**Three-phase stepper motor with connector and coupling half**

**Who needs it**
- An automation supplier sells positioning axes to builders of packaging and labelling machines. It has the motor made under contract and swaps it in the field.

**Performance**
- 4 Nm rated up to 500 rpm and 4.52 Nm holding; runs to 3,000 rpm at reduced torque
- Basic step of 1.5° or finer
- Shaft loads: 100 N across at mid-length, 175 N pull, 30 N push
- Bearing life of 15,000 hours under these loads
- Holding is needed only with power on

**Mates with**
- Machine face: 60 mm pilot bore, four M6 bolts on a 70 mm square, put in from behind an 85 mm square flange
- Shaft: 12 h6, 30 mm long
- The machine's half of a size 14 jaw coupling, its inner face 36 mm in front of the mounting face. Our half and the spider come with the motor.
- Existing three-phase drive: 230 V mains, 325 V bus, 2 A a phase
- Cable with a six-pole M23 plug, 28 mm across, coming from the shaft side

**Room and mass**
- At most 160 mm behind the mounting face and 80 mm from the axis on the connector side
- At least 70 mm from connector mouth to mounting face, for the cable's bend
- At most 3.8 kg

**Environment and service**
- 40 °C ambient, continuous holding, class F insulation
- IP41 at the shaft, IP56 elsewhere
- Every exposed metal part earthed
- A damaged connector is replaced without touching the winding

**Volume and maker**
- 10,000 a year
- The maker builds electric motors. Final assembly is by hand. The volume pays for one set of dedicated tools, but not for near-duplicate versions of a part.

The designer's answer:

## What the shaft and the drive demand

The motor drives the coupling directly, so it must make the full 4.52 Nm itself. Holding is needed only with power on, so there is no brake. The 85 mm flange leaves room for a rotor about 50 mm across. On 48 mm of active iron this torque needs a tangential stress of 4.52 / (2π × 0.0249² × 0.048) = 24 kPa. That calls for strong magnets and a very small air gap.

## Decisions

**1. Fine steps from toothed iron.** Fifty rotor teeth and three phases give 360 / (50 × 6) = 1.2° a step. A plain magnet rotor would need 100 alternating poles, each 1.6 mm wide, which is hard to magnetise fully in a strong magnet. Instead, ring magnets magnetised along the axis make whole toothed wheels north or south. Sixty teeth would give 1.0°, but 60° would then be ten whole pitches, so six evenly spaced poles would all pull in step.

**2. Two short magnet modules.** One magnet between two 24 mm wheels would feed twice the tooth length from the same 1,458 mm² face, and its flux would cross more sheet joints. I use four 12 mm wheels and two NdFeB rings, 46 mm across and 4 mm thick. Like poles face each other, so the middle wheels share a polarity and need no spacer. The rotor is 56 mm long. Two 2 mm spigots and end gaps of 1 and 3 mm make the stator 64 mm.

**3. Six poles.** Sixty degrees is 8⅓ rotor pitches, so neighbouring poles are a third of a pitch out of step, as three phases require. Opposite poles are in step and form one phase. Both stacks are 0.5 mm M400-50A sheet.

**4. Holding a 0.1 mm air gap.** The bore is 50 mm and the rotor 49.8 mm. Centring the shields on the stack's outside would add the error between outside and bore. Each shield therefore has a closed 49.97 mm spigot ring that sits in the bore itself, on all the teeth. At middle sizes, half the spigot's 0.03 mm play and half the bearing seat's 0.015 mm shift the rotor by 0.023 mm. The tolerances aim to keep the gap between 0.05 and 0.15 mm. At their limits the shift is already about 0.05 mm, and the bearings' own errors must still be added. A film of varnish would use up that room, so the bore is honed after varnishing.

**5. Shaft and bearings.** The shaft is stainless 303, because a magnetic shaft would short-circuit the ring magnets. Its weakest loaded section is the 11.6 mm undercut at the rear edge of the front bearing, with about 15 MPa in bending and 15 MPa in torsion.
- Two 6201 bearings stand 77 mm apart. The front one takes the pull.
- A wave spring behind the rear one preloads both with 67 N, over twice the 30 N push. A harder push moves the rotor 0.3 mm, onto a step.
- The front bearing sees 100 × (77 + 24) / 77 = 131 N across, about 62 N of magnetic side pull (an estimate) and 175 + 67 = 242 N along. The equivalent load is about 0.56 × 193 + 1.6 × 242 = 495 N. With a 7.28 kN rating it lasts about 17,700 hours at 3,000 rpm.

**6. Winding for 2 A.** Each pole carries 90 turns of 0.5 mm wire, 1.45 Ω a coil. In star, the loss is 3 × 2² × 2.9 = 35 W cold. More turns would raise the inductance and cost torque at speed. Aramid liners and PPS insulators keep 3.2 mm of creepage at the ends. Joining twelve coil ends by hand among the end turns would be slow, so they rise through a four-layer link board and are soldered on its open face.

**7. Connector at the back, facing forward.** On the front shield the connector would leave no room for the cable's bend. A rear housing puts its mouth 82 mm behind the mounting face. The barrel's axis is 59.4 mm above the shaft, so a 28 mm cable plug clears the body by 2.9 mm. Soldered leads would tie the connector to the winding. A latching plug on the link board lets housing and connector come off together.

**8. Bolts past a square body.** Behind the flange the corners are recessed along the whole length. An M6 cap head, 10 mm across, has about 2.8 mm round it.

**9. Sealing and earthing together.**
- At the shaft, a 12.6 mm hole leaves 0.3 mm all round and keeps out a 1 mm wire.
- The housing's gaskets are 1.5 mm silicone sponge, squeezed to 0.92 mm by cast pads. The bare pads also carry the earth.
- Liquid sealant closes the joints between shields and stack, and paint covers the sheets' edges.
- A 4 mm spring pin through the stack earths every sheet and clocks both shields.

**10. A coupling half set by the machine.** The other half's face fixes our hub's body 15 to 25 mm in front of the flange. The 30 mm shaft then reaches 4.5 mm into the spider, which is bored 12.3 mm right through. The coupling is rated at 12.5 Nm against 4.52 Nm.

## Making

- **Shields, housing, cover:** die-cast A380. The shields are turned for seats and spigots and the housing is faced. The cover's holes are cast.
- **Sheets:** one progressive die for the stator and one for the rotor. A tab a quarter pitch off a tooth makes a turned-over rotor sheet half a pitch out of step, so one die serves both polarities.
- **Slot insulator:** moulded PPS-GF40. One mould serves both ends; the front one's board hooks stay unused.
- **Shaft:** turned from bar, keyway milled, diameters ground.
- **Link board:** etched FR4, with the links on its inner layers.
- **Gaskets:** cut on a steel-rule die.
- **Bought:** magnets, bearings, spring and shim, pin, screws, connector, winding plug and socket, coupling.

## Cables

Three 0.75 mm² phase leads run from the M23 contacts down the elbow and in a bow to the winding plug. A fourth joins the leading earth contact to a ring lug on the rear shield. Lug and plug pass through a 16.4 mm bush.

## Assembly and service

1. Bond the stator sheets and press in the pin. Fit liners and insulators, then wind.
2. Snap on the link board and solder. Test, varnish, hone, wash and paint.
3. Bake the wheels. Bond wheels and unmagnetised rings on the shaft, grind and balance.
4. Magnetise both rings in one pulse, since a pulse for one would reverse the other. Press on the bearings.
5. Put spring and shim in the rear shield and seat the stator, with sealant in the joint.
6. Lower the rotor between centres, which hold it against its side pull. Fit the front shield, again with sealant, and the four M4 tie screws.
7. Fit a gasket and the housing with its ready-wired connector, push the plug home and screw down the lug.
8. Close with gasket, cover and four M4 screws. Fit the outer earth screw, then the coupling.

To change the connector, undo the cover, draw the plug, unscrew the lug and lift the housing off.

## Check against the brief

| Target | Verdict |
|---|---|
| 4.52 Nm holding | To be tested; estimate 6.2 Nm |
| 4 Nm to 500 rpm | To be tested; estimate 4.6 Nm at 550 rpm before iron loss, a thin margin. The spare 0.6 Nm is 31 W at 500 rpm; the iron loss must be worked out against it |
| 3,000 rpm | To be tested; estimate 0.9 Nm before losses |
| Existing drive | To be tested; wound for its 2 A a phase, 5.8 Ω between terminals |
| Step 1.5° | Met, 1.2° |
| Shaft loads | Met; shaft stress about 15 MPa in bending and 15 MPa in torsion, together 90 MPa with a notch factor of 3, against about 200 MPa yield and fatigue strength; preload 67 N against the 30 N push |
| 15,000 h | Not yet shown; about 17,700 h with an estimated side pull. At the tightest air gap the pull on the front bearing must be calculated and stay under 110 N; grease life to be tested |
| Machine face, shaft, coupling, cable plug | Met; 60 h8 collar, 6.5 mm holes on 70 mm, 12 h6 shaft 30 mm long, spider ending at 36 mm, 2.9 mm under the cable plug |
| 160 mm behind the face | Met, 140.6 mm with the label |
| 80 mm from the axis | Met, 71.9 mm |
| 70 mm at the connector | Met, 82 mm |
| 3.8 kg | Met; design mass 3.2 kg, though the pieces add up to nearer 3.4 kg |
| Class F at 40 °C | To be tested; estimate 125 to 130 °C against 155 °C |
| IP41 and IP56 | To be tested |
| Earthing | Open; frame and connector have a metal path, to be tested, but shaft and hub are earthed only through the bearings, whose grease can insulate. A shaft-earthing brush must be added; it isn't in the model yet |
| Connector change | Met; its leads part at plug and lug |
| One set of tools | Met; one tool per cast, moulded or stamped part, no near-duplicates |

**Trade-offs I accept**
- The small air gap makes bore, rotor and spigots gauged dimensions.
- The rotor needs guided assembly.
- A spare spider must be ordered bored through.

design.py (build123d, millimetres) builds the pieces and their assembly, and ends with product, the parts list, where each made piece names the folder of its shop programs. Its other words: bodies: what moves as one, the first standing still; joins: how the copies of a body hold; joints: a tree, each at 0 in the pose drawn; flexible: thin and springy; cables: drawn only; order: each copy with the way it comes from, and how far; show: about six seconds of the product at work; stands: false if it is held, hung or bolted down; mounted: what a wall, door or bench holds; in_place: wound, tied or threaded where it sits; yearly: how many are made in a year; spec: the ratings, loads, sizes and flows of such a product; drives: what moves each axis; tools: tool points with their payload; tolerances: datums, sizes and fits that matter, by piece. Part 1 of 2:

FILE: design.py
"""Three-phase hybrid stepper motor, 85 mm frame, 4 Nm, with an M23 connector and half a jaw coupling."""

import functools
import math

from build123d import *


# In the motor's own frame z runs back from the mounting face along the shaft, and y points up.

# Flange
FRAME = 85
HALF = FRAME / 2
FLANGE_T, FLANGE_R = 10, 8.2
BOLT_SQUARE, BOLT_HOLE = 70, 6.5
COLLAR_D, COLLAR_H = 59.98, 2  # centring collar 60 h8
RELIEF_D, RELIEF_DEPTH = 73, 0.25
MOUTH_D, MOUTH_DEPTH = 17, 2.5  # recess round the shaft
SHAFT_GAP_D = 12.6  # narrow gap that keeps 1 mm wire and drips out
EDGE = 0.3  # chamfer on machined edges
LEAD_IN = 0.5

# Body outline: a square with its corners recessed for the mounting bolts
FLAT_END, NOTCH = 25.1, 28.6
NOTCH_SLOPE = (NOTCH - FLAT_END) / (HALF - NOTCH)
NOTCH_R, LOBE_R = 7, 4
FLUTE_D, FLUTE_DEPTH, FLUTE_HEIGHTS = 1.6, 0.3, (33.2, 35.2, 37.2)  # fine flutes along the stack

# Lengths
FRONT_L, STACK_L, REAR_L, BOX_L, COVER_L = 15, 64, 18.5, 43, 6.5
STACK_END = FRONT_L + STACK_L
MOTOR_L = STACK_END + REAR_L
BODY_L = MOTOR_L + BOX_L
GASKET_T, GASKET_GAP, GASKET_INSET = 1.5, 0.92, 0.45  # closed-cell sponge, squeezed by nearly two fifths
STOP_D = 7.6  # pads that take the housing screws' force, set the gaskets' squeeze and, left bare, carry the earth
GASKET_HOLE = STOP_D + 0.4
HOUSING_AT = MOTOR_L + GASKET_GAP
COVER_AT = BODY_L - COVER_L
HOUSING_L = COVER_AT - GASKET_GAP - HOUSING_AT

# Die castings
DRAFT, CORE_DRAFT, BOX_DRAFT, STOCK, CAST_R = 0.75, 2.5, 2, 0.5, 1

# Screws
M4, M4_PITCH, M4_CLEAR = 4, 0.7, 4.5
TIE_GRID = (45, 74.4)
TIE_SINK_D, TIE_SINK_DEPTH = 8, 3
TIE_L = 90
TIE_LEAD, TIE_DEPTH = 5, 16.3  # plain lead and depth of the tapped holes in the rear shield
BOX_GRID, BOX_SCREW_L = (42, 60), 45  # housing screws
BOX_SINK_D, BOX_SINK_DEPTH, SEAL_RING = 8.4, 4.2, (8, 4.2, 1)  # their heads lie sunk, on DIN 7603 sealing rings

# Inside of both shields
COIL_ROOM_R, POCKET_OUT, POCKET_SIDE, POCKET_TOP = 38.7, 39.6, 23.2, 17.5
FRONT_FLOOR, REAR_FLOOR = 3, 4
BOSS_D, RIB_W = 38.4, 4
SPIGOT_D, SPIGOT_BORE, SPIGOT_H, SPIGOT_RELIEF = 49.97, 45.4, 2, 0.4  # a closed ring that centres the shield on all teeth of the stator
BEARING_BORE, BEARING_D, BEARING_W, BEARING_INNER = 12, 32, 10, 18.4  # 6201
BALL_D, BALL_CIRCLE = 5.95, 22
SEAT_D = BEARING_D + 0.015  # H7
SHOULDER_D = 27  # the shoulder touches the outer ring only
FRONT_BEARING_AT, REAR_BEARING_AT = 4, 81
REAR_SEAT_FLOOR, REAR_HOLE_D = 4, 16
SHIM_BORE, SHIM_T = 22, 0.5  # DIN 988; its thickness is chosen to suit the stack, and sets the preload
WAVE_T, WAVE_OVER, WAVE_D, WAVE_BORE = 0.36, 0.3, 29.4, 22.7
WAVE_GAP = MOTOR_L - REAR_SEAT_FLOOR - REAR_BEARING_AT - BEARING_W - SHIM_T
WAVE_POCKET_D, END_PLAY = 30, 0.3  # a push that overcomes the wave washer lands shim and outer ring on the step round its pocket
END_STOP = REAR_SEAT_FLOOR + WAVE_GAP - END_PLAY
# A spring pin ISO 8752 bears on the bare cut edge of every sheet and in both shields: it earths the stack and clocks the shields
STACK_PIN_AT, STACK_PIN_D, STACK_PIN_OUT, STACK_PIN_DEPTH, STACK_PIN_BOSS = (-38.5, 20.5), 4, 3, 4, 7.6
SCREW_BOSS_D, SCREW_BOSS_H, SCREW_RELIEF_D = 9, 7.8, 5.6
STUD_AT, STUD_H, STUD_SCREW_L = (26, 15), 3.5, 8  # inner earth point
LUG_T, LUG_L, LUG_BARREL, LOCK_WASHER = 0.8, 12, 3.4, (8, 4.3, 0.5)

# Stator
SHEET = 0.5
STATOR_SHEETS = round(STACK_L / SHEET)
POLES, POLE_W, BORE_D, SLOT_R = 6, 13, 50, 36.8
POLE_TEETH, POLE_PITCH, POLE_GAP_W, POLE_GAP_DEPTH = 8, 7.05, 2, 1.2
SHOE_ROOT, SHOE_TIP_R, SLOT_OPENING, SLOT_CORNER = 29.5, 27.2, 3.4, 2

# Slot liners, the insulators on both ends of the stack, and coils
PLASTIC_DRAFT = 0.55
CREEPAGE = 3.2  # from winding to steel, IEC 60664-1 at 320 V
LINER_PLAY, LINER_T, NEEDLE_GAP = 0.02, 0.25, 2.6  # the liners overhang the tips of the shoes
PLATE_T = CREEPAGE  # the liners stand out of the stack as far as the insulator's plate is thick, and locate it
PLATE_R, PLATE_PLAY, RIM_H, RIM_R, RIM_T = 26.1, 0.03, 8.5, 38, 1.1
CORING_AT, CORING = (32, 2.9), (7.4, 4.6, 2)  # two pockets under the plate over each pole
CHEEK_R, CHEEK_T, CHEEK_W, CHEEK_CORNER = 27.3, 1.25, 18.4, 1.2
HOOK_ANGLES, HOOK_ROOT, HOOK_W, HOOK_SLIT, HOOK_BARB, HOOK_NOSE, HOOK_PLAY = (27, 207, 333), 1.5, 5, 1.5, 0.45, 1.3, 0.15
COIL_INSET, COIL_H, COIL_CORNER = LINER_PLAY + LINER_T + 0.03, 7.2, 3
COIL_CLEAR = 4.6  # from the middle of the slot: room for the needle, and creepage to the steel at the slot's mouth
LEAD_D, WIRE_D = 1.9, 0.5

# Link board, with a keyed three-pole socket and plug of 4.2 mm pitch
BOARD_T, BOARD_R, BOARD_BORE_R, EAR_W, EAR_OUT = 1.6, 37.6, 26.5, 11.5, 41.2
BOARD_AT = STACK_END + RIM_H
TAIL_R, TAIL_HOLE = 31.5, 0.9
TAILS = {0: (15, 345), 60: (70, 40), 120: (140, 110), 180: (195, 165), 240: (250, 220), 300: (320, 290)}  # by pole: the angles of its coil's start and finish
SOCKET_Y, SOCKET_PITCH, SOCKET_PIN, SOCKET_HOLE, SOCKET_TAIL = -31.5, 4.2, 0.95, 1.4, 2.8
SOCKET_XS = (-SOCKET_PITCH, 0, SOCKET_PITCH)  # V, U, W
SOCKET_W, SOCKET_T, SOCKET_H = 13.8, 6.4, 12.8
SILO, SILO_L, SILO_PLAY, SILO_KEY = 3.5, 9.8, 0.1, 0.9
GRIP_T, GRIP_H = 5.4, 9.8
SOCKET_PIN_H, SLEEVE_D, SLEEVE_FROM, SLEEVE_TO = 10, 2.5, -9, 8.3
CATCH_W, CATCH_H, CATCH_AT, LATCH_T, LATCH_BARB = 3.4, 1.2, 2.4, 1, 0.7
WINDOW, WINDOW_Y = (15.4, 8.8), -31.1  # in the rear shield, for the socket
BOW_AT = 128  # the phase leads bow back to here, so that the plug can be drawn

# Rotor
AIR_GAP, ROTOR_TEETH, ROTOR_GAP_W, ROTOR_GAP_DEPTH = 0.1, 50, 2, 1.2
ROTOR_D = BORE_D - 2 * AIR_GAP
ROTOR_FIRST_GAP = 90 + 360 / ROTOR_TEETH / 4
# Wheels and stator are each stacked to height, to the nearest sheet; 3 of room before the rear shield's spigot takes up their scatter
ROTOR_AT, WHEEL_SHEETS, ROTOR_BORE = 18, 24, 16
WHEEL_L = WHEEL_SHEETS * SHEET
MAGNET_D, MAGNET_T = 46, 4
KEY_W, KEY_DEPTH, KEY_PLAY = 4, 1.5, 0.05

# Shaft
SHAFT_D, SHAFT_OUT = 12 - 0.005, 30  # the middle of 12 h6
SHAFT_END, SHAFT_COLLAR_D = 92, 18
JOURNAL_D, JOURNAL_FROM = BEARING_BORE + 0.005, 3  # the middle of k5
ROTOR_SEAT_D = ROTOR_BORE - 0.04  # room for the adhesive
UNDERCUT_W, UNDERCUT_DEPTH = 1.2, 0.2
CENTRE_D, CENTRE_PILOT, CENTRE_DEPTH = 3.4, 1.6, 4  # DIN 332 A1.6

# Rear housing and cover
BOX_WALL, BOX_SIDE, BOX_BOSS, BOX_SLANT = 3.6, 22.3, 5.6, 2.6
PAD_W, PAD_H, PAD_DEPTH = 5.4, 4, 5.3  # ribs that keep the holes of the connector's screws blind
LIP_T, LIP_H, LIP_PLAY, LIP_FROM = 2, 2.8, 0.1, 30
COVER_WALL, COVER_DRAFT, COVER_R = 3, 3, 1.5
PAD_Y, PAD_SIZE, PAD_R, LEAD_HOLE = 41.8, 27, 3.5, 18  # milled seat of the connector
EARTH_AT, EARTH_Y, EARTH_SPOT, EARTH_DEPTH = (-21.5, 105.5), 41.8, 10.5, 7.4
EARTH_SCREW_L, EARTH_WASHER = 6, (10.2, 4.1, 0.9)
BUSH_BORE, BUSH_H = 16.4, 4  # lines the hole that the leads and their plug pass
LABEL = (44, 28, 0.1)

# M23 x 1 connector, six poles, on 25 mm square flanges
PLUG_AT, PLUG_H = BODY_L - 22, 29.5  # its top is about 72 from the axis
PLUG_SQUARE, PLUG_R, PLUG_SCREWS, PLUG_SCREW, PLUG_PITCH = 25, 2.5, 19.8, 2.5, 0.45
PLUG_AXIS = PLUG_H - PLUG_SQUARE / 2
PLUG_BASE, PLUG_RIB, PLUG_BEVEL, PLUG_NECK = 1.6, 14, 3, 3.4
NECK_D, NECK_SCALLOP = 19, 5
PLUG_SCREW_L, PLUG_BORE, NECK_WAY = 6, 16, (17, 12)
SEAL_T, SEAL_GAP, SEAL_BORE = 0.8, 0.6, 19.2
PLUG_PAD_D = 4.2  # the flanges are screwed down metal to metal on these pads, which earth the shell and set the seals' squeeze
PLUG_FOOT = PAD_Y + SEAL_GAP
BARREL_D, BARREL_BORE, BARREL_L, BARREL_THREAD, BARREL_FLANGE = 23, 19.4, 20, 10.5, 2.1
INSERT_L, INSERT_RIM_D, INSERT_RIM, PIN_CIRCLE = 11, 20.4, 1, 5.7
TOWER_D, TOWER_BORE, TOWER_TOP = 4.9, 3.7, 17  # the cable plug's socket contacts, 3.2 across, go down inside the towers
PIN_D, PIN_BODY, PIN_FROM, PIN_TIP = 2, 3, 1.5, 18.3
EARTH_LEAD = 1.5  # the earth contact makes first and breaks last

# Backlash-free jaw coupling, size 14
HUB_D, HUB_L, HUB_BORE, HUB_BEVEL, HUB_BACK, HUB_ANGLE = 30, 10, 12, 0.6, 15, 7
JAW_L, JAW_ROOT, JAW_BEVEL = 10.5, 7.4, 1
HUB_LINE_AT, HUB_LINE = 8, 0.2  # fine turned groove round the clamp ring
SLIT_W, CLAMP_OFFSET, CLAMP_SEAT, CLAMP_SINK_D, CLAMP_L = 0.8, 10.8, 3.2, 7.8, 10
SPIDER_D, SPIDER_T, SPIDER_CORE = 29.4, 10, 14.6
SPIDER_HOLE = 12.3
FLANK = ((5, 2.4), (10.5, 4.6), (15.5, 4.3))  # crowned flank of a lobe that points along x
SPIDER_PRELOAD, PIP_D, PIP_H, PIP_R = 0.05, 2.4, 0.5, 9.8  # the second hub goes on with about 30 N, or less on greased flanks

UP = (Align.CENTER, Align.CENTER, Align.MIN)
DOWN = (Align.CENTER, Align.CENTER, Align.MAX)
OUT = (Align.MIN, Align.CENTER)


def polar(radius, angle):
    return radius * math.cos(math.radians(angle)), radius * math.sin(math.radians(angle))


def turned(point, angle):
    return polar(math.hypot(*point), math.degrees(math.atan2(point[1], point[0])) + angle)


def corners(grid):
    return [(sx * grid[0] / 2, sy * grid[1] / 2) for sx, sy in ((1, 1), (-1, 1), (-1, -1), (1, -1))]


def lean(height, angle):
    return height * math.tan(math.radians(angle))


def flats_at(part, z):
    """The faces of a part that lie in the plane at z."""
    return part.faces().filter_by(Plane.XY).filter_by_position(Axis.Z, z - 0.01, z + 0.01)


def rounded_polygon(points):
    """A sketch through (x, y, corner radius) points."""
    with BuildSketch() as sketch:
        Polygon(*[point[:2] for point in points], align=None)
        for x, y, radius in points:
            if radius:
                fillet(sketch.vertices().sort_by_distance((x, y, 0))[0], radius)
    return sketch.sketch


def half_section(points):
    """The half section of a turned form, through (radius, z) points."""
    with BuildSketch(Plane.XZ) as sketch:
        Polygon(*points, align=None)
    return sketch.sketch


def tapered(sketch, z, height, angle):
    """A prism that has the sketch's size at z and narrows by the draft angle over height, up or down."""
    way = (0, 0, math.copysign(1, height))
    with BuildPart() as prism:
        extrude(Pos(Z=z) * sketch, abs(height), dir=way)
        draft(faces().filter_by(Plane.XY, reverse=True), Plane((0, 0, z), z_dir=way), angle)
    return prism.part


def drilled(diameter, depth):
    """The room of a blind hole that runs from z = 0 down to depth and ends in a 140 degree point."""
    radius = diameter / 2
    with BuildPart() as hole:
        revolve(half_section([(0, 0), (0, -depth - lean(radius, 20)), (radius, -depth), (radius, 0)]), Axis.Z)
    return hole.part


# ---------------------------------------------------------------- outlines


@functools.cache
def body_outline(inset=0):
    corner = [(HALF, FLAT_END, LOBE_R), (NOTCH, NOTCH, NOTCH_R), (FLAT_END, HALF, LOBE_R)]
    with BuildSketch() as sketch:
        add(rounded_polygon([(*turned((x, y), angle), r) for angle in range(0, 360, 90) for x, y, r in corner]))
        if inset:
            offset(amount=-inset)
    return sketch.sketch


@functools.cache
def box_room(inset=0, pads=False):
    """Inside of the rear housing, round its four screw bosses."""
    wall, boss = HALF - BOX_WALL - inset, BOX_BOSS + inset
    boss_x, boss_y = BOX_GRID[0] / 2 - boss, BOX_GRID[1] / 2 - boss
    corner = [(wall, BOX_SIDE - inset, max(3.5 - inset, 1.5)), (NOTCH, boss_y, 6), (boss_x, boss_y, boss),
              (boss_x, BOX_GRID[1] / 2 + 1, 3), (boss_x + BOX_SLANT, wall, 1.5)]
    pad_in, pad_out = (PLUG_SCREWS - PAD_W) / 2, (PLUG_SCREWS + PAD_W) / 2
    pad = [(pad_out, wall, 1), (pad_out, wall - PAD_H, 1), (pad_in, wall - PAD_H, 1), (pad_in, wall, 1)]
    right = [(x, -y, r) for x, y, r in reversed(corner)] + corner + (pad if pads else [])
    return rounded_polygon(right + [(-x, y, r) for x, y, r in reversed(right)])


@functools.cache
def lip():
    """A lip under z = 0 that locates in the housing's side pocket at +x."""
    with BuildSketch() as sketch:
        add(box_room(LIP_PLAY))
        add(box_room(LIP_PLAY + LIP_T), mode=Mode.SUBTRACT)
        with Locations((LIP_FROM, 0)):
            Rectangle(HALF, FRAME, align=OUT, mode=Mode.INTERSECT)
    return tapered(sketch.sketch, 0, -LIP_H, 2 * CORE_DRAFT)


def gasket_stops():
    """A pad under z = 0 round each housing screw."""
    with BuildPart() as stops:
        with BuildSketch():
            with GridLocations(*BOX_GRID, 2, 2):
                Circle(STOP_D / 2)
        extrude(amount=-GASKET_GAP, taper=2 * CORE_DRAFT)
    return stops.part


@functools.cache
def slot_outline(inset=0):
    """The winding slot between the poles at 0 and 60 degrees, without its opening."""
    pitch = 360 / POLES
    back = (math.sqrt(SLOT_R**2 - (POLE_W / 2) ** 2), POLE_W / 2)
    side = [polar(SHOE_TIP_R, pitch / 2 - 3), (SHOE_ROOT, POLE_W / 2), back]
    other = [turned((x, -y), pitch) for x, y in side]
    with BuildSketch() as sketch:
        with BuildLine():
            Polyline(*reversed(other), *side)
            ThreePointArc(back, polar(SLOT_R, pitch / 2), other[-1])
        make_face()
        fillet([v for v in sketch.vertices() if math.hypot(v.X, v.Y) > SHOE_ROOT], SLOT_CORNER)
        if inset:
            offset(amount=-inset, kind=Kind.INTERSECTION)
    return sketch.sketch


# ---------------------------------------------------------------- end shields


def coil_room(floor, top, pin):
    """The cored room for the coil ends, with a pocket behind each flat side, round the bearing boss and the stack pin's boss."""
    inner = NOTCH - 4
    wide = POCKET_SIDE + (POCKET_OUT - inner) * NOTCH_SLOPE
    with BuildPart() as room:
        with BuildSketch() as mouth:
            Circle(COIL_ROOM_R)
            with PolarLocations(0, 2):
                add(rounded_polygon([(POCKET_OUT, -POCKET_SIDE, 2), (POCKET_OUT, POCKET_SIDE, 2), (inner, wide, 0), (inner, -wide, 0)]))
            RectangleRounded(2 * POCKET_TOP, 2 * POCKET_OUT, 2)
            fillet([v for v in mouth.vertices() if abs(math.hypot(v.X, v.Y) - COIL_ROOM_R) < 0.01], 2)
            with Locations(pin):
                Circle(STACK_PIN_BOSS / 2, mode=Mode.SUBTRACT)
            fillet([v for v in mouth.vertices() if abs(math.dist((v.X, v.Y), pin) - STACK_PIN_BOSS / 2) < 0.01], 1.8)
        add(tapered(mouth.sketch, top, floor - top, CORE_DRAFT))
        add(bearing_boss(floor, top + SPIGOT_H), mode=Mode.SUBTRACT)
        fillet(flats_at(room, floor).edges(), CAST_R)
    return room.part


@functools.cache
def bearing_boss(floor, top):
    """The boss for a bearing and the spigot ring round it, tied by one rib toward each stator pole."""
    slope = lean(top - floor, CORE_DRAFT)
    with BuildSketch() as pockets:
        Circle(SPIGOT_BORE / 2 - slope)
        Circle(BOSS_D / 2, mode=Mode.SUBTRACT)
        with PolarLocations(0, POLES):
            Rectangle(HALF, RIB_W, align=OUT, mode=Mode.SUBTRACT)
        fillet(pockets.vertices(), 1.2)
    with BuildPart() as boss:
        with Locations((0, 0, floor)):
            Cone(SPIGOT_D / 2 + 0.3 + slope, SPIGOT_D / 2 + 0.3, top - floor, align=UP)
        for pocket in pockets.faces():
            add(tapered(pocket, floor, top - floor, -CORE_DRAFT), mode=Mode.SUBTRACT)
    return boss.part


def cored_seat(floor, top, diameter=SEAT_D):
    """The bearing seat as cast, with stock on its wall."""
    mouth = diameter / 2 - 0.3
    return Plane.XZ * rounded_polygon([(0, floor, 0), (mouth - lean(top - floor, CORE_DRAFT), floor, CAST_R), (mouth, top, 0), (0, top, 0)])


def register_cut(joint):
    """What the lathe takes off the stator side: the joint face and the spigot."""
    tip, spigot, root = joint + SPIGOT_H, SPIGOT_D / 2, joint - SPIGOT_RELIEF
    return half_section([(0, tip), (spigot - LEAD_IN, tip), (spigot, tip - LEAD_IN), (spigot, root), (spigot + 3, root),
                         (spigot + 3, joint), (FRAME, joint), (FRAME, tip + 2), (0, tip + 2)])


def seat_cut(floor, top):
    """The bored bearing seat with its lead-in."""
    seat = SEAT_D / 2
    return half_section([(0, floor), (seat, floor), (seat, top - LEAD_IN), (seat + LEAD_IN, top), (0, top)])


def stack_pin_hole():
    """The room of the stack pin's hole under z = 0, with its lead-in."""
    with BuildPart() as hole:
        add(drilled(STACK_PIN_D, STACK_PIN_DEPTH))
        Cone(STACK_PIN_D / 2, STACK_PIN_D / 2 + EDGE, EDGE, align=DOWN)
    return hole.part


@functools.cache
def front_shield_casting():
    top = FRONT_L + SPIGOT_H + STOCK
    with BuildPart() as casting:
        with BuildSketch(Plane.XY.offset(-STOCK)):
            RectangleRounded(FRAME, FRAME, FLANGE_R)
        extrude(amount=FLANGE_T + STOCK, taper=DRAFT)
        extrude(Pos(Z=-STOCK) * body_outline(), FRONT_L + 2 * STOCK, taper=DRAFT)
        with BuildSketch(Plane.XY.offset(-STOCK)):
            Circle(COLLAR_D / 2 + STOCK)
        extrude(amount=STOCK - COLLAR_H, taper=2 * CORE_DRAFT)
        add(coil_room(FRONT_FLOOR, FRONT_L + STOCK, STACK_PIN_AT), mode=Mode.SUBTRACT)
        add(bearing_boss(FRONT_FLOOR, top))
        revolve(cored_seat(FRONT_BEARING_AT + STOCK, top), Axis.Z, mode=Mode.SUBTRACT)
        with BuildSketch(Plane.XY.offset(FRONT_BEARING_AT + STOCK)):
            Circle(SHOULDER_D / 2)
        extrude(amount=FRONT_FLOOR - FRONT_BEARING_AT - STOCK, taper=2 * CORE_DRAFT, mode=Mode.SUBTRACT)
        # Cored holes, all drilled to size afterwards
        for grid, hole, top in (((BOLT_SQUARE, BOLT_SQUARE), BOLT_HOLE, FLANGE_T), (TIE_GRID, M4_CLEAR, FRONT_L + STOCK)):
            with Locations(*[(x, y, -STOCK) for x, y in corners(grid)]):
                Cone(hole / 2 - 0.2 - lean(top + STOCK, CORE_DRAFT), hole / 2 - 0.2, top + STOCK, align=UP, mode=Mode.SUBTRACT)
    return casting.part


def make_front_shield():
    collar, relief = COLLAR_D / 2, RELIEF_D / 2
    with BuildPart() as shield:
        add(front_shield_casting())
        revolve(register_cut(FRONT_L), Axis.Z, mode=Mode.SUBTRACT)
        revolve(seat_cut(FRONT_BEARING_AT, FRONT_L + SPIGOT_H), Axis.Z, mode=Mode.SUBTRACT)
        with Locations((*STACK_PIN_AT, FRONT_L)):
            add(stack_pin_hole(), mode=Mode.SUBTRACT)
        # Mounting face, relief and centring collar
        revolve(half_section([(collar - EDGE, -COLLAR_H - 1), (FRAME, -COLLAR_H - 1), (FRAME, 0), (relief, 0),
                              (relief, RELIEF_DEPTH), (collar, RELIEF_DEPTH), (collar, EDGE - COLLAR_H), (collar - EDGE, -COLLAR_H)]),
                Axis.Z, mode=Mode.SUBTRACT)
        with Locations(Plane.XY.offset(-COLLAR_H).rotated((180, 0, 0))):
            CounterBoreHole(SHAFT_GAP_D / 2, MOUTH_D / 2, MOUTH_DEPTH)
        with Locations(Plane.XY.rotated((180, 0, 0))):
            with GridLocations(BOLT_SQUARE, BOLT_SQUARE, 2, 2):
                CounterSinkHole(BOLT_HOLE / 2, BOLT_HOLE / 2 + EDGE, counter_sink_angle=90)
            with GridLocations(*TIE_GRID, 2, 2):
                CounterBoreHole(M4_CLEAR / 2, TIE_SINK_D / 2, TIE_SINK_DEPTH)
    return shield.part


REAR_PIN_AT = (-STACK_PIN_AT[0], STACK_PIN_AT[1])


@functools.cache
def rear_shield_casting():
    """Its back is z = 0, and z runs toward the stator."""
    joint, top = REAR_L + STOCK, REAR_L + SPIGOT_H + STOCK
    with BuildPart() as casting:
        extrude(body_outline(), joint, taper=DRAFT)
        add(coil_room(REAR_FLOOR, joint, REAR_PIN_AT), mode=Mode.SUBTRACT)
        add(bearing_boss(REAR_FLOOR, top))
        revolve(cored_seat(END_STOP + STOCK, top), Axis.Z, mode=Mode.SUBTRACT)
        revolve(cored_seat(REAR_SEAT_FLOOR + STOCK, END_STOP + 2 * STOCK, WAVE_POCKET_D - 1), Axis.Z, mode=Mode.SUBTRACT)
        Cone(REAR_HOLE_D / 2 - 1, REAR_HOLE_D / 2 - 0.5, REAR_SEAT_FLOOR + STOCK, align=UP, mode=Mode.SUBTRACT)
        # Bosses for the housing screws, with room for the tap behind them
        with BuildSketch(Plane.XY.offset(1)):
            with GridLocations(*BOX_GRID, 2, 2):
                Circle(SCREW_BOSS_D / 2)
        extrude(amount=SCREW_BOSS_H - 1, taper=CORE_DRAFT)
        with BuildSketch(Plane.XY.offset(SCREW_BOSS_H)):
            with GridLocations(*BOX_GRID, 2, 2):
                Circle(SCREW_RELIEF_D / 2)
        extrude(amount=joint - SCREW_BOSS_H, taper=-CORE_DRAFT, mode=Mode.SUBTRACT)
        # Lips and stops for the housing, and the boss of the inner earth point
        with PolarLocations(0, 2):
            add(lip())
        add(gasket_stops())
        with BuildSketch():
            with Locations(STUD_AT):
                Circle(SCREW_BOSS_D / 2 + 0.5)
        extrude(amount=-STUD_H, taper=2 * CORE_DRAFT)
        # Cored holes: the socket's window, and leads for the tie screws
        with BuildSketch():
            with Locations((0, WINDOW_Y)):
                RectangleRounded(*WINDOW, 1.5)
        extrude(amount=REAR_FLOOR + CAST_R, taper=-2 * CORE_DRAFT, mode=Mode.SUBTRACT)
        with Locations(*[(x, y, joint) for x, y in corners(TIE_GRID)]):
            Cone(M4_CLEAR / 2 - 0.2 - lean(TIE_LEAD, 2 * CORE_DRAFT), M4_CLEAR / 2 - 0.2, TIE_LEAD, align=DOWN, mode=Mode.SUBTRACT)
    return casting.part


def make_rear_shield():
    with BuildPart() as shield:
        add(rear_shield_casting())
        revolve(register_cut(REAR_L), Axis.Z, mode=Mode.SUBTRACT)
        revolve(seat_cut(END_STOP, REAR_L + SPIGOT_H), Axis.Z, mode=Mode.SUBTRACT)
        with Locations((0, 0, END_STOP)):
            CounterBoreHole(REAR_HOLE_D / 2, WAVE_POCKET_D / 2, END_STOP - REAR_SEAT_FLOOR)
        with Locations((*REAR_PIN_AT, REAR_L)):
            add(stack_pin_hole(), mode=Mode.SUBTRACT)
        with Locations(*[(x, y, REAR_L) for x, y in corners(TIE_GRID)]):
            add(drilled(M4_CLEAR, TIE_LEAD), mode=Mode.SUBTRACT)
            add(drilled(M4, TIE_DEPTH), mode=Mode.SUBTRACT)
        with Locations(*corners(BOX_GRID), STUD_AT):
            Cylinder(M4 / 2, 2 * SCREW_BOSS_H + 1, mode=Mode.SUBTRACT)
    return shield.part


# ---------------------------------------------------------------- stator


def pole_gap_angles():
    """The gaps between the teeth of all poles."""
    return [pole * 360 / POLES + (gap - (POLE_TEETH - 2) / 2) * POLE_PITCH for pole in range(POLES) for gap in range(POLE_TEETH - 1)]


def make_stator_lamination():
    with BuildPart() as lamination:
        with BuildSketch():
            add(body_outline())
            Circle(BORE_D / 2, mode=Mode.SUBTRACT)
            with PolarLocations(0, POLES):
                add(slot_outline(), mode=Mode.SUBTRACT)
            with PolarLocations(BORE_D / 2, POLES, 180 / POLES):
                Rectangle(6, SLOT_OPENING, mode=Mode.SUBTRACT)
            with Locations(*[Rot(Z=angle) * Pos(BORE_D / 2 + POLE_GAP_DEPTH - 2, 0) for angle in pole_gap_angles()]):
                SlotOverall(4, POLE_GAP_W, mode=Mode.SUBTRACT)
            with GridLocations(*TIE_GRID, 2, 2):
                Circle(M4_CLEAR / 2, mode=Mode.SUBTRACT)
            with Locations(STACK_PIN_AT):
                Circle(STACK_PIN_D / 2, mode=Mode.SUBTRACT)
            for y in FLUTE_HEIGHTS:
                x = NOTCH - (y - NOTCH) * NOTCH_SLOPE + FLUTE_D / 2 - FLUTE_DEPTH
                with GridLocations(2 * x, 2 * y, 2, 2):
                    Circle(FLUTE_D / 2, mode=Mode.SUBTRACT)
        extrude(amount=SHEET)
    return lamination.part


def make_slot_liner():
    """Aramid paper, creased to the slot between the poles at 0 and 60 degrees; z = 0 is the middle of the stack."""
    with BuildPart() as liner:
        with BuildSketch():
            add(slot_outline(LINER_PLAY))
            add(slot_outline(LINER_PLAY + LINER_T), mode=Mode.SUBTRACT)
            with PolarLocations(SHOE_TIP_R, 1, 180 / POLES):
                Rectangle(4, NEEDLE_GAP, mode=Mode.SUBTRACT)
        extrude(amount=STACK_L / 2 + PLATE_T, both=True)
    return liner.part


HOOK_CATCH = RIM_H + BOARD_T + HOOK_PLAY
HOOK_FACE = RIM_R + lean(HOOK_CATCH, PLASTIC_DRAFT)
HOOKS = [Rot(Z=angle) for angle in HOOK_ANGLES]


def snap_hook():
    """A hook on the rim at +x, with its barb outward."""
    back, top = RIM_R - RIM_T, HOOK_CATCH + HOOK_NOSE
    width, tip_width = HOOK_W / 2, HOOK_W / 2 - lean(top, PLASTIC_DRAFT)
    with BuildPart() as hook:
        extrude(half_section([(back, 0), (RIM_R, 0), (HOOK_FACE, HOOK_CATCH), (HOOK_FACE + HOOK_BARB, HOOK_CATCH),
                              (HOOK_FACE + HOOK_BARB - 0.02, HOOK_CATCH + 0.3), (HOOK_FACE - 0.3, top), (back + 0.15, top)]), width, both=True)
        with BuildSketch(Plane.YZ):
            Polygon((-width, 0), (width, 0), (tip_width, top), (-tip_width, top), align=None)
        extrude(amount=HALF, mode=Mode.INTERSECT)
    return hook.part


def plate_coring():
    with BuildPart() as pockets:
        with BuildSketch():
            with PolarLocations(CORING_AT[0], POLES):
                with GridLocations(0, 2 * CORING_AT[1], 1, 2):
                    RectangleRounded(*CORING[:2], 0.8)
        extrude(amount=CORING[2], taper=2)
    return pockets.part


@functools.cache
def make_slot_insulator():
    """Covers one end of the stack, at z = 0, and carries the coils' end turns."""
    slope, inside = lean(RIM_H, PLASTIC_DRAFT), RIM_R - RIM_T
    with BuildPart() as cheek:
        revolve(half_section([(CHEEK_R, 0), (CHEEK_R + CHEEK_T, 0), (CHEEK_R + CHEEK_T - slope, RIM_H), (CHEEK_R + slope, RIM_H)]), Axis.Z)
        with BuildSketch(Plane.YZ):
            Trapezoid(CHEEK_W, RIM_H, 88, align=(Align.CENTER, Align.MIN))
            chamfer(vertices().group_by(Axis.Y)[-1], CHEEK_CORNER)
        extrude(amount=HALF, mode=Mode.INTERSECT)
    with BuildSketch() as mouth:
        with PolarLocations(PLATE_R, 1, 180 / POLES):
            Rectangle(5, SLOT_OPENING)
    with BuildPart() as insulator:
        # Plate and rim
        revolve(half_section([(PLATE_R, 0), (RIM_R, 0), (RIM_R - slope, RIM_H), (inside + slope, RIM_H), (inside, PLATE_T),
                              (PLATE_R + lean(PLATE_T, PLASTIC_DRAFT), PLATE_T)]), Axis.Z)
        add(plate_coring(), mode=Mode.SUBTRACT)
        # An opening for each liner, with a mouth for the winding needle, and a cheek on each pole
        with PolarLocations(0, POLES):
            for opening in (slot_outline(-PLATE_PLAY), mouth.sketch):
                add(tapered(opening, 0, PLATE_T, -PLASTIC_DRAFT), mode=Mode.SUBTRACT)
            add(cheek.part)
        # Three hooks for the link board, each between two slits in the rim
        with BuildSketch(Plane.XY.offset(RIM_H)):
            with Locations(*[hook * Pos(RIM_R, 0) for hook in HOOKS]):
                Rectangle(5, HOOK_W + 2 * HOOK_SLIT)
        extrude(amount=HOOK_ROOT - RIM_H, taper=2, mode=Mode.SUBTRACT)
        with Locations(*HOOKS):
            add(snap_hook())
    return insulator.part


def make_coil():
    """90 turns of 0.5 mm wire on the pole at +x, drawn as one body; z = 0 is the middle of the stack."""
    apex = COIL_CLEAR / math.sin(math.radians(180 / POLES))
    with BuildSketch() as plan:
        Polygon((apex, 0), *[(apex + HALF, way * lean(HALF, 180 / POLES)) for way in (-1, 1)], align=None)
        Circle(SLOT_R - COIL_INSET, mode=Mode.INTERSECT)
        Circle(CHEEK_R + CHEEK_T + 0.05, mode=Mode.SUBTRACT)
    with BuildSketch() as former:
        Circle(SLOT_R)
        with Locations(Rot(Z=0), Rot(Z=-360 / POLES)):
            add(slot_outline(COIL_INSET - 0.02), mode=Mode.SUBTRACT)
    with BuildPart() as coil:
        extrude(plan.sketch, STACK_L / 2 + COIL_H, both=True)
        fillet(coil.faces().filter_by(Plane.XY).edges(), COIL_CORNER)
        extrude(former.sketch, STACK_L / 2 + PLATE_T, both=True, mode=Mode.SUBTRACT)
    return coil.part


@functools.cache
def board_outline():
    """A ring with an ear and a slot for each hook of the insulator."""
    with BuildSketch() as sketch:
        Circle(BOARD_R)
        with Locations(*[hook * Pos(EAR_OUT - 4, 0) for hook in HOOKS]):
            RectangleRounded(8, EAR_W, 2)
        fillet([v for v in sketch.vertices() if abs(math.hypot(v.X, v.Y) - BOARD_R) < 0.01 and abs(v.Y) > 1], 1)
        Circle(BOARD_BORE_R, mode=Mode.SUBTRACT)
        with Locations(*[hook * Pos(HOOK_FACE - 0.9, 0) for hook in HOOKS]):
            RectangleRounded(1.9, HOOK_W + 0.8, 0.5, mode=Mode.SUBTRACT)
    return sketch.sketch


TAIL_PLACES = [polar(TAIL_R, angle) for pair in TAILS.values() for angle in pair]


def make_link_board():
    """Lies on the insulator's rim at z = 0. The coils' ends are soldered into it from the open side; its inner layers link them."""
    with BuildPart() as board:
        extrude(board_outline(), BOARD_T)
        with Locations(*TAIL_PLACES):
            Hole(TAIL_HOLE / 2)
        with Locations(*[(x, SOCKET_Y) for x in SOCKET_XS]):
            Hole(SOCKET_HOLE / 2)
    return board.part


# ---------------------------------------------------------------- rotor


def shaft_profile():
    """(radius, z) from the output end to the rear end."""
    out, journal, collar, seat = SHAFT_D / 2, JOURNAL_D / 2, SHAFT_COLLAR_D / 2, ROTOR_SEAT_D / 2
    front, groove = FRONT_BEARING_AT + BEARING_W, BEARING_BORE / 2 - UNDERCUT_DEPTH
    return [(out - LEAD_IN, -SHAFT_OUT), (out, LEAD_IN - SHAFT_OUT), (out, JOURNAL_FROM), (journal, JOURNAL_FROM + LEAD_IN),
            (journal, front - UNDERCUT_W), (groove, front - UNDERCUT_W), (groove, front), (collar - EDGE, front), (collar, front + EDGE),
            (collar, ROTOR_AT), (seat - UNDERCUT_DEPTH, ROTOR_AT), (seat - UNDERCUT_DEPTH, ROTOR_AT + UNDERCUT_W), (seat, ROTOR_AT + UNDERCUT_W),
            (seat, REAR_BEARING_AT - EDGE), (seat - EDGE, REAR_BEARING_AT), (groove, REAR_BEARING_AT), (groove, REAR_BEARING_AT + UNDERCUT_W),
            (journal, REAR_BEARING_AT + UNDERCUT_W), (journal, SHAFT_END - LEAD_IN), (journal - LEAD_IN, SHAFT_END)]


def make_shaft():
    with BuildPart() as shaft:
        revolve(half_section([(0, -SHAFT_OUT), *shaft_profile(), (0, SHAFT_END)]), Axis.Z)
        with Locations(Pos(Z=SHAFT_END), Pos(Z=-SHAFT_OUT) * Rot(X=180)):
            CounterSinkHole(CENTRE_PILOT / 2, CENTRE_D / 2, CENTRE_DEPTH, counter_sink_angle=60)
        # Keyway for the tabs of the rotor sheets, open to the rear
        with BuildSketch(Plane.XZ.offset(KEY_DEPTH - ROTOR_BORE / 2)):
            with Locations((0, (ROTOR_AT + SHAFT_END) / 2)):
                SlotCenterToCenter(SHAFT_END - ROTOR_AT, KEY_W, rotation=90)
        extrude(amount=-KEY_W, mode=Mode.SUBTRACT)
    return shaft.part


def make_rotor_lamination():
    """The tab stands a quarter pitch off a tooth, so that a sheet turned over is half a pitch out of step."""
    with BuildPart() as lamination:
        with BuildSketch():
            Circle(ROTOR_D / 2)
            with PolarLocations(ROTOR_D / 2 - ROTOR_GAP_DEPTH + 2, ROTOR_TEETH, ROTOR_FIRST_GAP):
                SlotOverall(4, ROTOR_GAP_W, mode=Mode.SUBTRACT)
            Circle(ROTOR_BORE / 2, mode=Mode.SUBTRACT)
            with Locations((0, ROTOR_BORE / 2)):
                RectangleRounded(KEY_W - KEY_PLAY, 2 * (KEY_DEPTH - 0.15), 0.3)
        extrude(amount=SHEET)
    return lamination.part


# ---------------------------------------------------------------- rear housing


@functools.cache
def housing_casting():
    """A tube, cored from both ends, with stock on both end faces; its finished front face is z = 0."""
    half = HOUSING_L / 2 + STOCK
    with BuildPart() as casting:
        extrude(Pos(Z=-STOCK) * body_outline(), 2 * half, taper=DRAFT)
        for z, way in ((-STOCK, 1), (HOUSING_L + STOCK, -1)):
            add(tapered(box_room(pads=True), z, way * half, BOX_DRAFT), mode=Mode.SUBTRACT)
        hole, mouth = M4_CLEAR / 2, M4_CLEAR / 2 + lean(half, BOX_DRAFT)
        with Locations(*[(x, y, HOUSING_L / 2) for x, y in corners(BOX_GRID)]):
            Cone(mouth, hole, half, align=DOWN, mode=Mode.SUBTRACT)
            Cone(hole, mouth, half, align=UP, mode=Mode.SUBTRACT)
    return casting.part


def on_top(y, z, x=0):
    """A plane on the housing's top, at z in the motor's frame."""
    return Plane((x, y, z - HOUSING_AT), x_dir=(1, 0, 0), z_dir=(0, 1, 0))


def make_rear_housing():
    seat, earth = on_top(PAD_Y, PLUG_AT), on_top(EARTH_Y, EARTH_AT[1], EARTH_AT[0])
    with BuildPart() as housing:
        add(housing_casting())
        Box(2 * FRAME, 2 * FRAME, HOUSING_L, align=UP, mode=Mode.INTERSECT)  # both gasket faces are machined flat
        with BuildSketch(seat):
            RectangleRounded(PAD_SIZE, PAD_SIZE, PAD_R)
        with BuildSketch(earth):
            Circle(EARTH_SPOT / 2)
        extrude(amount=1, mode=Mode.SUBTRACT)
        with Locations(seat):
            CounterSinkHole(LEAD_HOLE / 2, LEAD_HOLE / 2 + LEAD_IN, 10, counter_sink_angle=90)
            with GridLocations(PLUG_SCREWS, PLUG_SCREWS, 2, 2):
                add(drilled(PLUG_SCREW, PAD_DEPTH), mode=Mode.SUBTRACT)
        with Locations(earth):
            add(drilled(M4, EARTH_DEPTH), mode=Mode.SUBTRACT)
    return housing.part


def make_rear_cover():
    """Its joint face is z = 0."""
    hollow = COVER_L - COVER_WALL
    with BuildPart() as cover:
        extrude(body_outline(GASKET_INSET), COVER_L, taper=COVER_DRAFT)
        fillet(flats_at(cover, COVER_L).edges(), COVER_R)
        with PolarLocations(0, 2):
            add(lip())
        add(tapered(box_room(LIP_PLAY + LIP_T), 0, hollow, 2 * CORE_DRAFT), mode=Mode.SUBTRACT)
        fillet(flats_at(cover, hollow).edges(), 0.8)
        add(gasket_stops())
        with GridLocations(*BOX_GRID, 2, 2):
            Cone(M4_CLEAR / 2, M4_CLEAR / 2 + lean(COVER_L, COVER_DRAFT), COVER_L, align=UP, mode=Mode.SUBTRACT)
            Cone(M4_CLEAR / 2 + lean(GASKET_GAP, COVER_DRAFT), M4_CLEAR / 2, GASKET_GAP, align=DOWN, mode=Mode.SUBTRACT)
            with Locations((0, 0, COVER_L)):
                Cone(BOX_SINK_D / 2, BOX_SINK_D / 2 + lean(BOX_SINK_DEPTH, COVER_DRAFT), BOX_SINK_DEPTH, align=DOWN, mode=Mode.SUBTRACT)
    return cover.part


def make_housing_gasket():
    with BuildPart() as gasket:
        with BuildSketch():
            add(body_outline(GASKET_INSET))
            add(box_room(), mode=Mode.SUBTRACT)
            with GridLocations(*BOX_GRID, 2, 2):
                Circle(GASKET_HOLE / 2, mode=Mode.SUBTRACT)
        extrude(amount=GASKET_T)
    return gasket.part


# ---------------------------------------------------------------- bought: coupling


def lobe_outline(grow=0):
    """One lobe of the spider, along x, running on past the rim."""
    upper = [(x, y + grow) for x, y in FLANK]
    lower = [(x, -y) for x, y in upper]
    with BuildSketch() as sketch:
        with BuildLine():
            ThreePointArc(*lower)
            Line(lower[-1], upper[-1])
            ThreePointArc(*reversed(upper))
            Line(upper[0], lower[0])
        make_face()
    return sketch.sketch


@functools.cache
def jaw_outline():
    """The jaw at +y: what the lobes on either side leave, running on past the hub's rim."""
    flank = [turned(point, 45) for point in FLANK]
    with BuildSketch() as sketch:
        with BuildLine():
            ThreePointArc(*flank)
            Polyline(flank[-1], (flank[-1][0], HUB_D / 2 + 3), (-flank[-1][0], HUB_D / 2 + 3), (-flank[-1][0], flank[-1][1]))
            ThreePointArc(*[(-x, y) for x, y in reversed(flank)])
            Line((-flank[0][0], flank[0][1]), flank[0])
        make_face()
        Rectangle(HUB_D, 2 * JAW_ROOT, mode=Mode.SUBTRACT)
        fillet(sketch.vertices().group_by(Axis.Y)[0], 1.3)
    return sketch.sketch


def make_coupling_hub():
    """Its back is z = 0; the slit lies toward +x."""
    rim, bore, top = HUB_D / 2, HUB_BORE / 2, HUB_L + JAW_L
    with BuildPart() as jaw:
        extrude(Pos(Z=HUB_L) * jaw_outline(), JAW_L - JAW_BEVEL, dir=(0, 0, 1))
        extrude(Pos(Z=top - JAW_BEVEL) * jaw_outline(), JAW_BEVEL, dir=(0, 0, 1), taper=45)
    with BuildPart() as hub:
        Cylinder(rim, HUB_L, align=UP)
        with PolarLocations(0, 2):
            add(jaw.part)
        revolve(half_section([(bore + LEAD_IN, 0), (rim - HUB_BEVEL, 0), (rim, HUB_BEVEL),
                              (rim, HUB_LINE_AT - HUB_LINE), (rim - HUB_LINE, HUB_LINE_AT), (rim, HUB_LINE_AT + HUB_LINE),
                              (rim, top - HUB_BEVEL), (rim - HUB_BEVEL, top), (bore, top), (bore, LEAD_IN)]), Axis.Z, mode=Mode.INTERSECT)
        with Locations((0, 0, HUB_L / 2)):
            Box(HUB_D, SLIT_W, HUB_L, align=(Align.MIN, Align.CENTER, Align.CENTER), mode=Mode.SUBTRACT)
        with Locations(Plane((CLAMP_OFFSET, CLAMP_SEAT, HUB_L / 2), z_dir=(0, 1, 0))):
            Cylinder(CLAMP_SINK_D / 2, HUB_D, align=UP, mode=Mode.SUBTRACT)
            Cylinder(M4_CLEAR / 2, CLAMP_SEAT, align=DOWN, mode=Mode.SUBTRACT)
            Cylinder(M4 / 2, HUB_D, align=DOWN, mode=Mode.SUBTRACT)
    return hub.part


@functools.cache
def make_spider():
    """z = 0 is its middle plane; its lobes lie on x and y."""
    face = SPIDER_T / 2
    with BuildSketch() as star:
        Circle(SPIDER_CORE / 2)
        with PolarLocations(0, 4):
            add(lobe_outline(SPIDER_PRELOAD))
        with Locations(Rot(Z=45)):
            Circle(SPIDER_D / 2, mode=Mode.INTERSECT)
        fillet(star.vertices(), 0.9)
    with BuildPart() as spider:
        extrude(star.sketch, face, both=True)
        fillet(flats_at(spider, face).edges() + flats_at(spider, -face).edges(), 0.6)
        Hole(SPIDER_HOLE / 2)
        # Pips keep the spider off the faces of the hubs
        for way, angle in ((1, 90), (-1, 0)):
            with BuildSketch(Plane.XY.offset(way * face)):
                with PolarLocations(PIP_R, 2, angle):
                    Circle(PIP_D / 2)
            extrude(amount=way * PIP_H, taper=30)
    return spider.part


# ---------------------------------------------------------------- bought: connector


def plug_flange(bore, screw_hole):
    with BuildSketch() as sketch:
        RectangleRounded(PLUG_SQUARE, PLUG_SQUARE, PLUG_R)
        Circle(bore / 2, mode=Mode.SUBTRACT)
        with GridLocations(PLUG_SCREWS, PLUG_SCREWS, 2, 2):
            Circle(screw_hole / 2, mode=Mode.SUBTRACT)
    return sketch.sketch


def plug_pads(screw_hole):
    with BuildSketch() as sketch:
        with GridLocations(PLUG_SCREWS, PLUG_SCREWS, 2, 2):
            Circle(PLUG_PAD_D / 2)
            Circle(screw_hole / 2, mode=Mode.SUBTRACT)
    return sketch.sketch


PLUG_FACE = PLUG_SQUARE / 2 + PLUG_NECK


def make_connector_elbow():
    """Stands on z = 0; its neck faces -y."""
    half = PLUG_SQUARE / 2
    neck = Plane((0, -PLUG_FACE, PLUG_AXIS), x_dir=(1, 0, 0), z_dir=(0, -1, 0))
    with BuildPart() as elbow:
        with BuildSketch() as column:
            Rectangle(PLUG_SQUARE, PLUG_RIB)
            Rectangle(PLUG_RIB, PLUG_SQUARE)
            fillet([v for v in column.vertices() if max(abs(v.X), abs(v.Y)) < half - 1], 2)
        extrude(amount=PLUG_H)
        for normal, at in (((1, 0, 0), (half, 0)), ((-1, 0, 0), (-half, 0)), ((0, 1, 0), (0, half))):
            split(bisect_by=Plane((*at, PLUG_H - PLUG_BEVEL), z_dir=Vector(normal) + Vector(0, 0, 1)), keep=Keep.BOTTOM)
        # The round neck, scalloped for the base screws
        with BuildSketch(neck):
            Circle(NECK_D / 2)
        extrude(amount=PLUG_RIB / 2 - PLUG_FACE)
        with GridLocations(PLUG_SCREWS, PLUG_SCREWS, 2, 2):
            Cylinder(NECK_SCALLOP / 2, PLUG_H, align=UP, mode=Mode.SUBTRACT)
        # Both flanges, with their pads
        extrude(plug_flange(PLUG_BORE, PLUG_SCREW + 0.3), PLUG_BASE)
        extrude(plug_pads(PLUG_SCREW + 0.3), -SEAL_GAP)
        extrude(neck * plug_flange(1, PLUG_SCREW), -PLUG_NECK)
        extrude(neck * plug_pads(PLUG_SCREW), SEAL_GAP)
        # The way for the leads
        Cylinder(PLUG_BORE / 2, PLUG_H - 3.5, align=UP, mode=Mode.SUBTRACT)
        with BuildSketch(neck):
            SlotOverall(*NECK_WAY, rotation=90)
        extrude(amount=-PLUG_FACE, mode=Mode.SUBTRACT)
        with BuildSketch(neck):
            Circle(9)
        extrude(amount=-2, mode=Mode.SUBTRACT)
    return elbow.part


def make_connector_seal():
    notch = PLUG_PAD_D + 0.4
    with BuildPart() as seal:
        with BuildSketch():
            Rectangle(PLUG_SQUARE, PLUG_SQUARE)
            Circle(SEAL_BORE / 2, mode=Mode.SUBTRACT)
            with GridLocations(PLUG_SCREWS + notch, PLUG_SCREWS + notch, 2, 2):
                RectangleRounded(2 * notch, 2 * notch, notch / 2, mode=Mode.SUBTRACT)
        extrude(amount=SEAL_T)
    return seal.part


def make_connector_barrel():
    """The back of its flange is z = 0; the mouth points to +z."""
    rim, bore, run_out = BARREL_D / 2, BARREL_BORE / 2, BARREL_L - BARREL_THREAD
    with BuildPart() as barrel:
        extrude(plug_flange(BARREL_BORE, PLUG_SCREW + 0.3), BARREL_FLANGE)
        revolve(half_section([(bore, 0), (rim - 0.3, 0), (rim - 0.3, run_out - 1.5), (rim - 0.7, run_out - 1.1), (rim - 0.7, run_out - 0.7), (rim, run_out),
                              (rim, BARREL_L - 0.7), (rim - 0.7, BARREL_L), (bore + EDGE, BARREL_L), (bore, BARREL_L - EDGE)]), Axis.Z)
        Cylinder(INSERT_RIM_D / 2 + 0.05, INSERT_RIM, align=UP, mode=Mode.SUBTRACT)
        with Locations((0, -bore, INSERT_RIM)):  # key for the insert and the cable plug
            Box(1.6, 1.8, BARREL_L - INSERT_RIM - 2, align=UP)
    return barrel.part


PINS = [(0, 0), *[polar(PIN_CIRCLE, 90 + 72 * k) for k in range(5)]]
PHASE_PINS = PINS[2:5]  # earth is in the middle; the two other places stay empty

def make_connector_insert():
    with BuildPart() as insert:
        Cylinder(BARREL_BORE / 2 - 0.03, INSERT_L, align=UP)
        with Locations((0, -BARREL_BORE / 2, INSERT_RIM)):
            Box(1.7, 2, INSERT_L, align=UP, mode=Mode.SUBTRACT)
        Cylinder(INSERT_RIM_D / 2, INSERT_RIM, align=UP)
        with Locations(*PINS):
            Cylinder(TOWER_D / 2, TOWER_TOP, align=UP)
        with Locations(*[(x, y, TOWER_TOP) for x, y in PINS]):
            CounterBoreHole(PIN_BODY / 2 - 0.01, TOWER_BORE / 2, TOWER_TOP - INSERT_L)
    return insert.part


def contact(tip):
    pin, body, crimp = PIN_D / 2, PIN_BODY / 2, LEAD_D / 2 + 0.1
    with BuildPart() as part:
        revolve(half_section([(crimp, PIN_FROM), (body, PIN_FROM), (body, INSERT_L - 0.5), (pin, INSERT_L), (pin, tip), (0, tip),
                              (0, PIN_FROM + 5), (crimp, PIN_FROM + 5)]), Axis.Z)
        fillet(flats_at(part, tip).edges(), 0.8)
    return part.part


def make_contact_pin():
    return contact(PIN_TIP)


def make_earth_contact():
    return contact(PIN_TIP + EARTH_LEAD)


# ---------------------------------------------------------------- bought: socket and plug of the winding


def silos(play):
    """The three noses of the plug; the first has two corners cut, as a key."""
    with BuildSketch() as sketch:
        with Locations(*[(x, 0) for x in SOCKET_XS]):
            Rectangle(SILO + 2 * play, SILO + 2 * play)
        chamfer(sketch.faces().sort_by(Axis.X)[0].vertices().group_by(Axis.Y)[0], SILO_KEY)
    return sketch.sketch


def make_winding_socket():
    """Stands on the board at z = 0, with its catch toward +y."""
    side, catch = SOCKET_T / 2, SOCKET_H - CATCH_AT
    with BuildPart() as socket:
        Box(SOCKET_W, SOCKET_T, SOCKET_H, align=UP)
        extrude(Pos(Z=SOCKET_H) * silos(SILO_PLAY), -SILO_L - SILO_PLAY, mode=Mode.SUBTRACT)
        with BuildSketch(Plane.YZ):
            Polygon((side, catch), (side + CATCH_H, catch), (side + CATCH_H, catch + 0.5), (side, SOCKET_H), align=None)
        extrude(amount=CATCH_W / 2, both=True)
        with Locations(*[(x, 0) for x in SOCKET_XS]):
            Box(SOCKET_PIN - 0.02, SOCKET_PIN - 0.02, SOCKET_H, align=UP, mode=Mode.SUBTRACT)
    return socket.part


def make_socket_pin():
    with BuildPart() as pin:
        with Locations((0, 0, -SOCKET_TAIL)):
            Box(SOCKET_PIN, SOCKET_PIN, SOCKET_TAIL + SOCKET_PIN_H, align=UP)
        chamfer(faces().filter_by(Plane.XY).edges(), 0.25)
    return pin.part


def make_winding_plug():
    """Its shoulder is z = 0, its latch lies toward +y."""
    inside, hook = SOCKET_T / 2 + CATCH_H + 0.1, -CATCH_AT - 0.1
    barb, outside = inside - 0.1 - LATCH_BARB, inside + LATCH_T
    with BuildPart() as plug:
        Box(SOCKET_W, GRIP_T, GRIP_H, align=UP)
        extrude(silos(0), -SILO_L)
        with Locations(*[(x, 0, GRIP_H) for x in SOCKET_XS]):
            Hole(SLEEVE_D / 2 - 0.01)
        # The latch rocks on a web, and a finger on its tail lifts the barb
        with BuildSketch(Plane.YZ):
            Polygon((barb, hook), (barb, hook - 0.3), (inside, hook - 1.1), (outside, hook - 1.1), (outside, GRIP_H), (inside, GRIP_H), (inside, 5),
                    (GRIP_T / 2, 5), (GRIP_T / 2, 4.2), (inside, 4.2), (inside, hook), align=None)
        extrude(amount=CATCH_W / 2, both=True)
    return plug.part


def make_plug_contact():
    """A sleeve that grips the socket's pin, and a crimp barrel; it lies as in the plug."""
    with BuildPart() as sleeve:
        with Locations((0, 0, SLEEVE_FROM)):
            Cylinder(SLEEVE_D / 2, SLEEVE_TO - SLEEVE_FROM, align=UP)
            Box(SOCKET_PIN - 0.02, SOCKET_PIN - 0.02, -SLEEVE_FROM, align=UP, mode=Mode.SUBTRACT)
        with Locations((0, 0, SLEEVE_TO)):
            Hole(LEAD_D / 2 + 0.1, 5)
    return sleeve.part


# ---------------------------------------------------------------- bought: standard parts


def ring(outside, bore, height):
    with BuildPart() as part:
        Cylinder(outside / 2, height, align=UP)
        Hole(bore / 2)
    return part.part


def screw(d, length, head_d, head_h, crown, drive):
    """Its head stands on z = 0; drive is "cross", "slot" or the width of a hexagon socket."""
    with BuildPart() as part:
        Cylinder(head_d / 2, head_h, align=UP)
        fillet(flats_at(part, head_h).edges(), crown)
        Cylinder(d / 2, length, align=DOWN)
        chamfer(flats_at(part, -length).edges(), 0.12 * d)
        with BuildSketch(Plane.XY.offset(head_h)):
            if drive == "cross":
                Rectangle(1.05 * d, 0.24 * d)
                Rectangle(0.24 * d, 1.05 * d)
            elif drive == "slot":
                Rectangle(head_d + 1, 0.3 * d)
            else:
                RegularPolygon(drive / 2, 6, major_radius=False)
        extrude(amount=-0.55 * head_h, taper=10 * (drive == "cross"), mode=Mode.SUBTRACT)
    return part.part


def make_bearing_inner():
    with BuildPart() as inner:
        add(ring(BEARING_INNER, BEARING_BORE, BEARING_W))
        with Locations((0, 0, BEARING_W / 2)):
            Torus(BALL_CIRCLE / 2, BALL_D / 2 + 0.03, mode=Mode.SUBTRACT)
    return inner.part


def make_bearing_outer():
    with BuildPart() as outer:
        add(ring(BEARING_D, BEARING_INNER + 0.6, BEARING_W))
        chamfer(outer.edges().filter_by(GeomType.CIRCLE).sort_by(SortBy.RADIUS)[-2:], EDGE)
        with Locations((0, 0, 0), (0, 0, BEARING_W)):
            Cylinder(SHOULDER_D / 2, 0.4, mode=Mode.SUBTRACT)
        with Locations((0, 0, BEARING_W / 2)):
            Torus(BALL_CIRCLE / 2, BALL_D / 2)
    return outer.part


def make_wave_washer():
    """Three waves; z = 0 is the middle of the 2 mm gap that it presses open with 67 N, over twice the rated push."""
    swing = (WAVE_GAP + WAVE_OVER - WAVE_T) / 2
    rims = [Edge.make_spline([(*polar(d / 2, a), swing * math.cos(math.radians(3 * a)) - WAVE_T / 2) for a in range(0, 360, 10)], periodic=True)
            for d in (WAVE_BORE, WAVE_D)]
    with BuildPart() as washer:
        add(Solid.extrude(Face.make_surface_from_curves(*rims), (0, 0, WAVE_T)))
    return washer.part


def make_stack_pin():
    """Drawn as pressed in, with its slit toward +x; it is 4.5 across when free."""
    outside, bore, length = STACK_PIN_D / 2 + 0.01, 1.2, STACK_L + 2 * STACK_PIN_OUT
    with BuildPart() as pin:
        revolve(half_section([(bore, 0), (outside - EDGE, 0), (outside, 0.7), (outside, length - 0.7), (outside - EDGE, length), (bore, length)]), Axis.Z)
        Box(STACK_PIN_D, 0.3, length, align=(Align.MIN, Align.CENTER, Align.MIN), mode=Mode.SUBTRACT)
    return pin.part


def make_lead_bush():
    """Its rim lies in the chamfer of the housing's hole, at z = 0."""
    bore, outside = BUSH_BORE / 2, LEAD_HOLE / 2 - 0.05
    with BuildPart() as bush:
        revolve(half_section([(bore, -BUSH_H), (outside, -BUSH_H), (outside, -LEAD_IN - 0.05), (outside + LEAD_IN + 0.05, 0),
                              (outside + LEAD_IN + 0.05, SEAL_GAP), (bore, SEAL_GAP)]), Axis.Z)
        fillet(bush.edges().filter_by(GeomType.CIRCLE).sort_by(SortBy.RADIUS)[:2], 0.4)
    return bush.part


def make_ring_lug():
    """Its crimp barrel points to +x."""
    with BuildPart() as lug:
        with BuildSketch():
            Circle(M4)
            Rectangle(LUG_L - 3, LUG_BARREL - 0.6, align=OUT)
            Circle(M4 / 2 + 0.15, mode=Mode.SUBTRACT)
        extrude(amount=LUG_T)
        with Locations(Plane((LUG_L, 0, LUG_BARREL / 2), z_dir=(1, 0, 0))):
            Cylinder(LUG_BARREL / 2, 5, align=DOWN)
            Cylinder(LEAD_D / 2 + 0.1, 5, align=DOWN, mode=Mode.SUBTRACT)
    return lug.part


def make_rating_label():
    with BuildPart() as label:
        with BuildSketch():
            RectangleRounded(*LABEL[:2], 2)
        extrude(amount=LABEL[2])
    return label.part


# ---------------------------------------------------------------- places

MOTOR = Location(Plane((0, 0, HALF), x_dir=(-1, 0, 0), z_dir=(0, 1, 0)))
ROTOR = MOTOR * Rot(Z=-HUB_ANGLE)
REAR = MOTOR * Pos(Z=MOTOR_L) * Rot(Y=180)
HUB = ROTOR * Pos(Z=-HUB_BACK) * Rot(Y=180)
ELBOW = Pos(0, PLUG_AT, HALF + PLUG_FOOT)
BARREL = ELBOW * Pos(0, -PLUG_FACE - SEAL_GAP, PLUG_AXIS) * Rot(X=90)
EARTH = Pos(-EARTH_AT[0], EARTH_AT[1], HALF + EARTH_Y)
STUD = REAR * Pos(*STUD_AT, -STUD_H) * Rot(Y=180) * Rot(Z=-90)
BOX_SEAT = BODY_L - BOX_SINK_DEPTH
SOCKET = MOTOR * Pos(0, SOCKET_Y, BOARD_AT + BOARD_T)
POLE_PLACES = [MOTOR * Pos(Z=FRONT_L + STACK_L / 2) * Rot(Z=k * 360 / POLES) for k in range(POLES)]

# Wheel, magnet, two wheels turned over, magnet, wheel: north, south, south, north
MAGNETS_AT = [ROTOR_AT + WHEEL_L, ROTOR_AT + 3 * WHEEL_L + MAGNET_T]
WHEELS = [(ROTOR_AT, False), (MAGNETS_AT[0] + MAGNET_T, True), (MAGNETS_AT[1] - WHEEL_L, True), (MAGNETS_AT[1] + MAGNET_T, False)]
ROTOR_SHEETS = [ROTOR * Pos(Z=z + (k + over) * SHEET) * Rot(Y=180 * over) for z, over in WHEELS for k in range(WHEEL_SHEETS)]

if __name__ == "__main__":
    stator_lamination, rotor_lamination, liner, coil = make_stator_lamination(), make_rotor_lamination(), make_slot_liner(), make_coil()
    insulator, gasket, seal, pin = make_slot_insulator(), make_housing_gasket(), make_connector_seal(), make_contact_pin()
    bearing_inner, bearing_outer = make_bearing_inner(), make_bearing_outer()
    magnet = ring(MAGNET_D, ROTOR_BORE + 0.1, MAGNET_T)
    tie_screw, housing_screw = screw(M4, TIE_L, 7, 2.6, 1, "cross"), screw(M4, BOX_SCREW_L, 7, 2.6, 1, "cross")
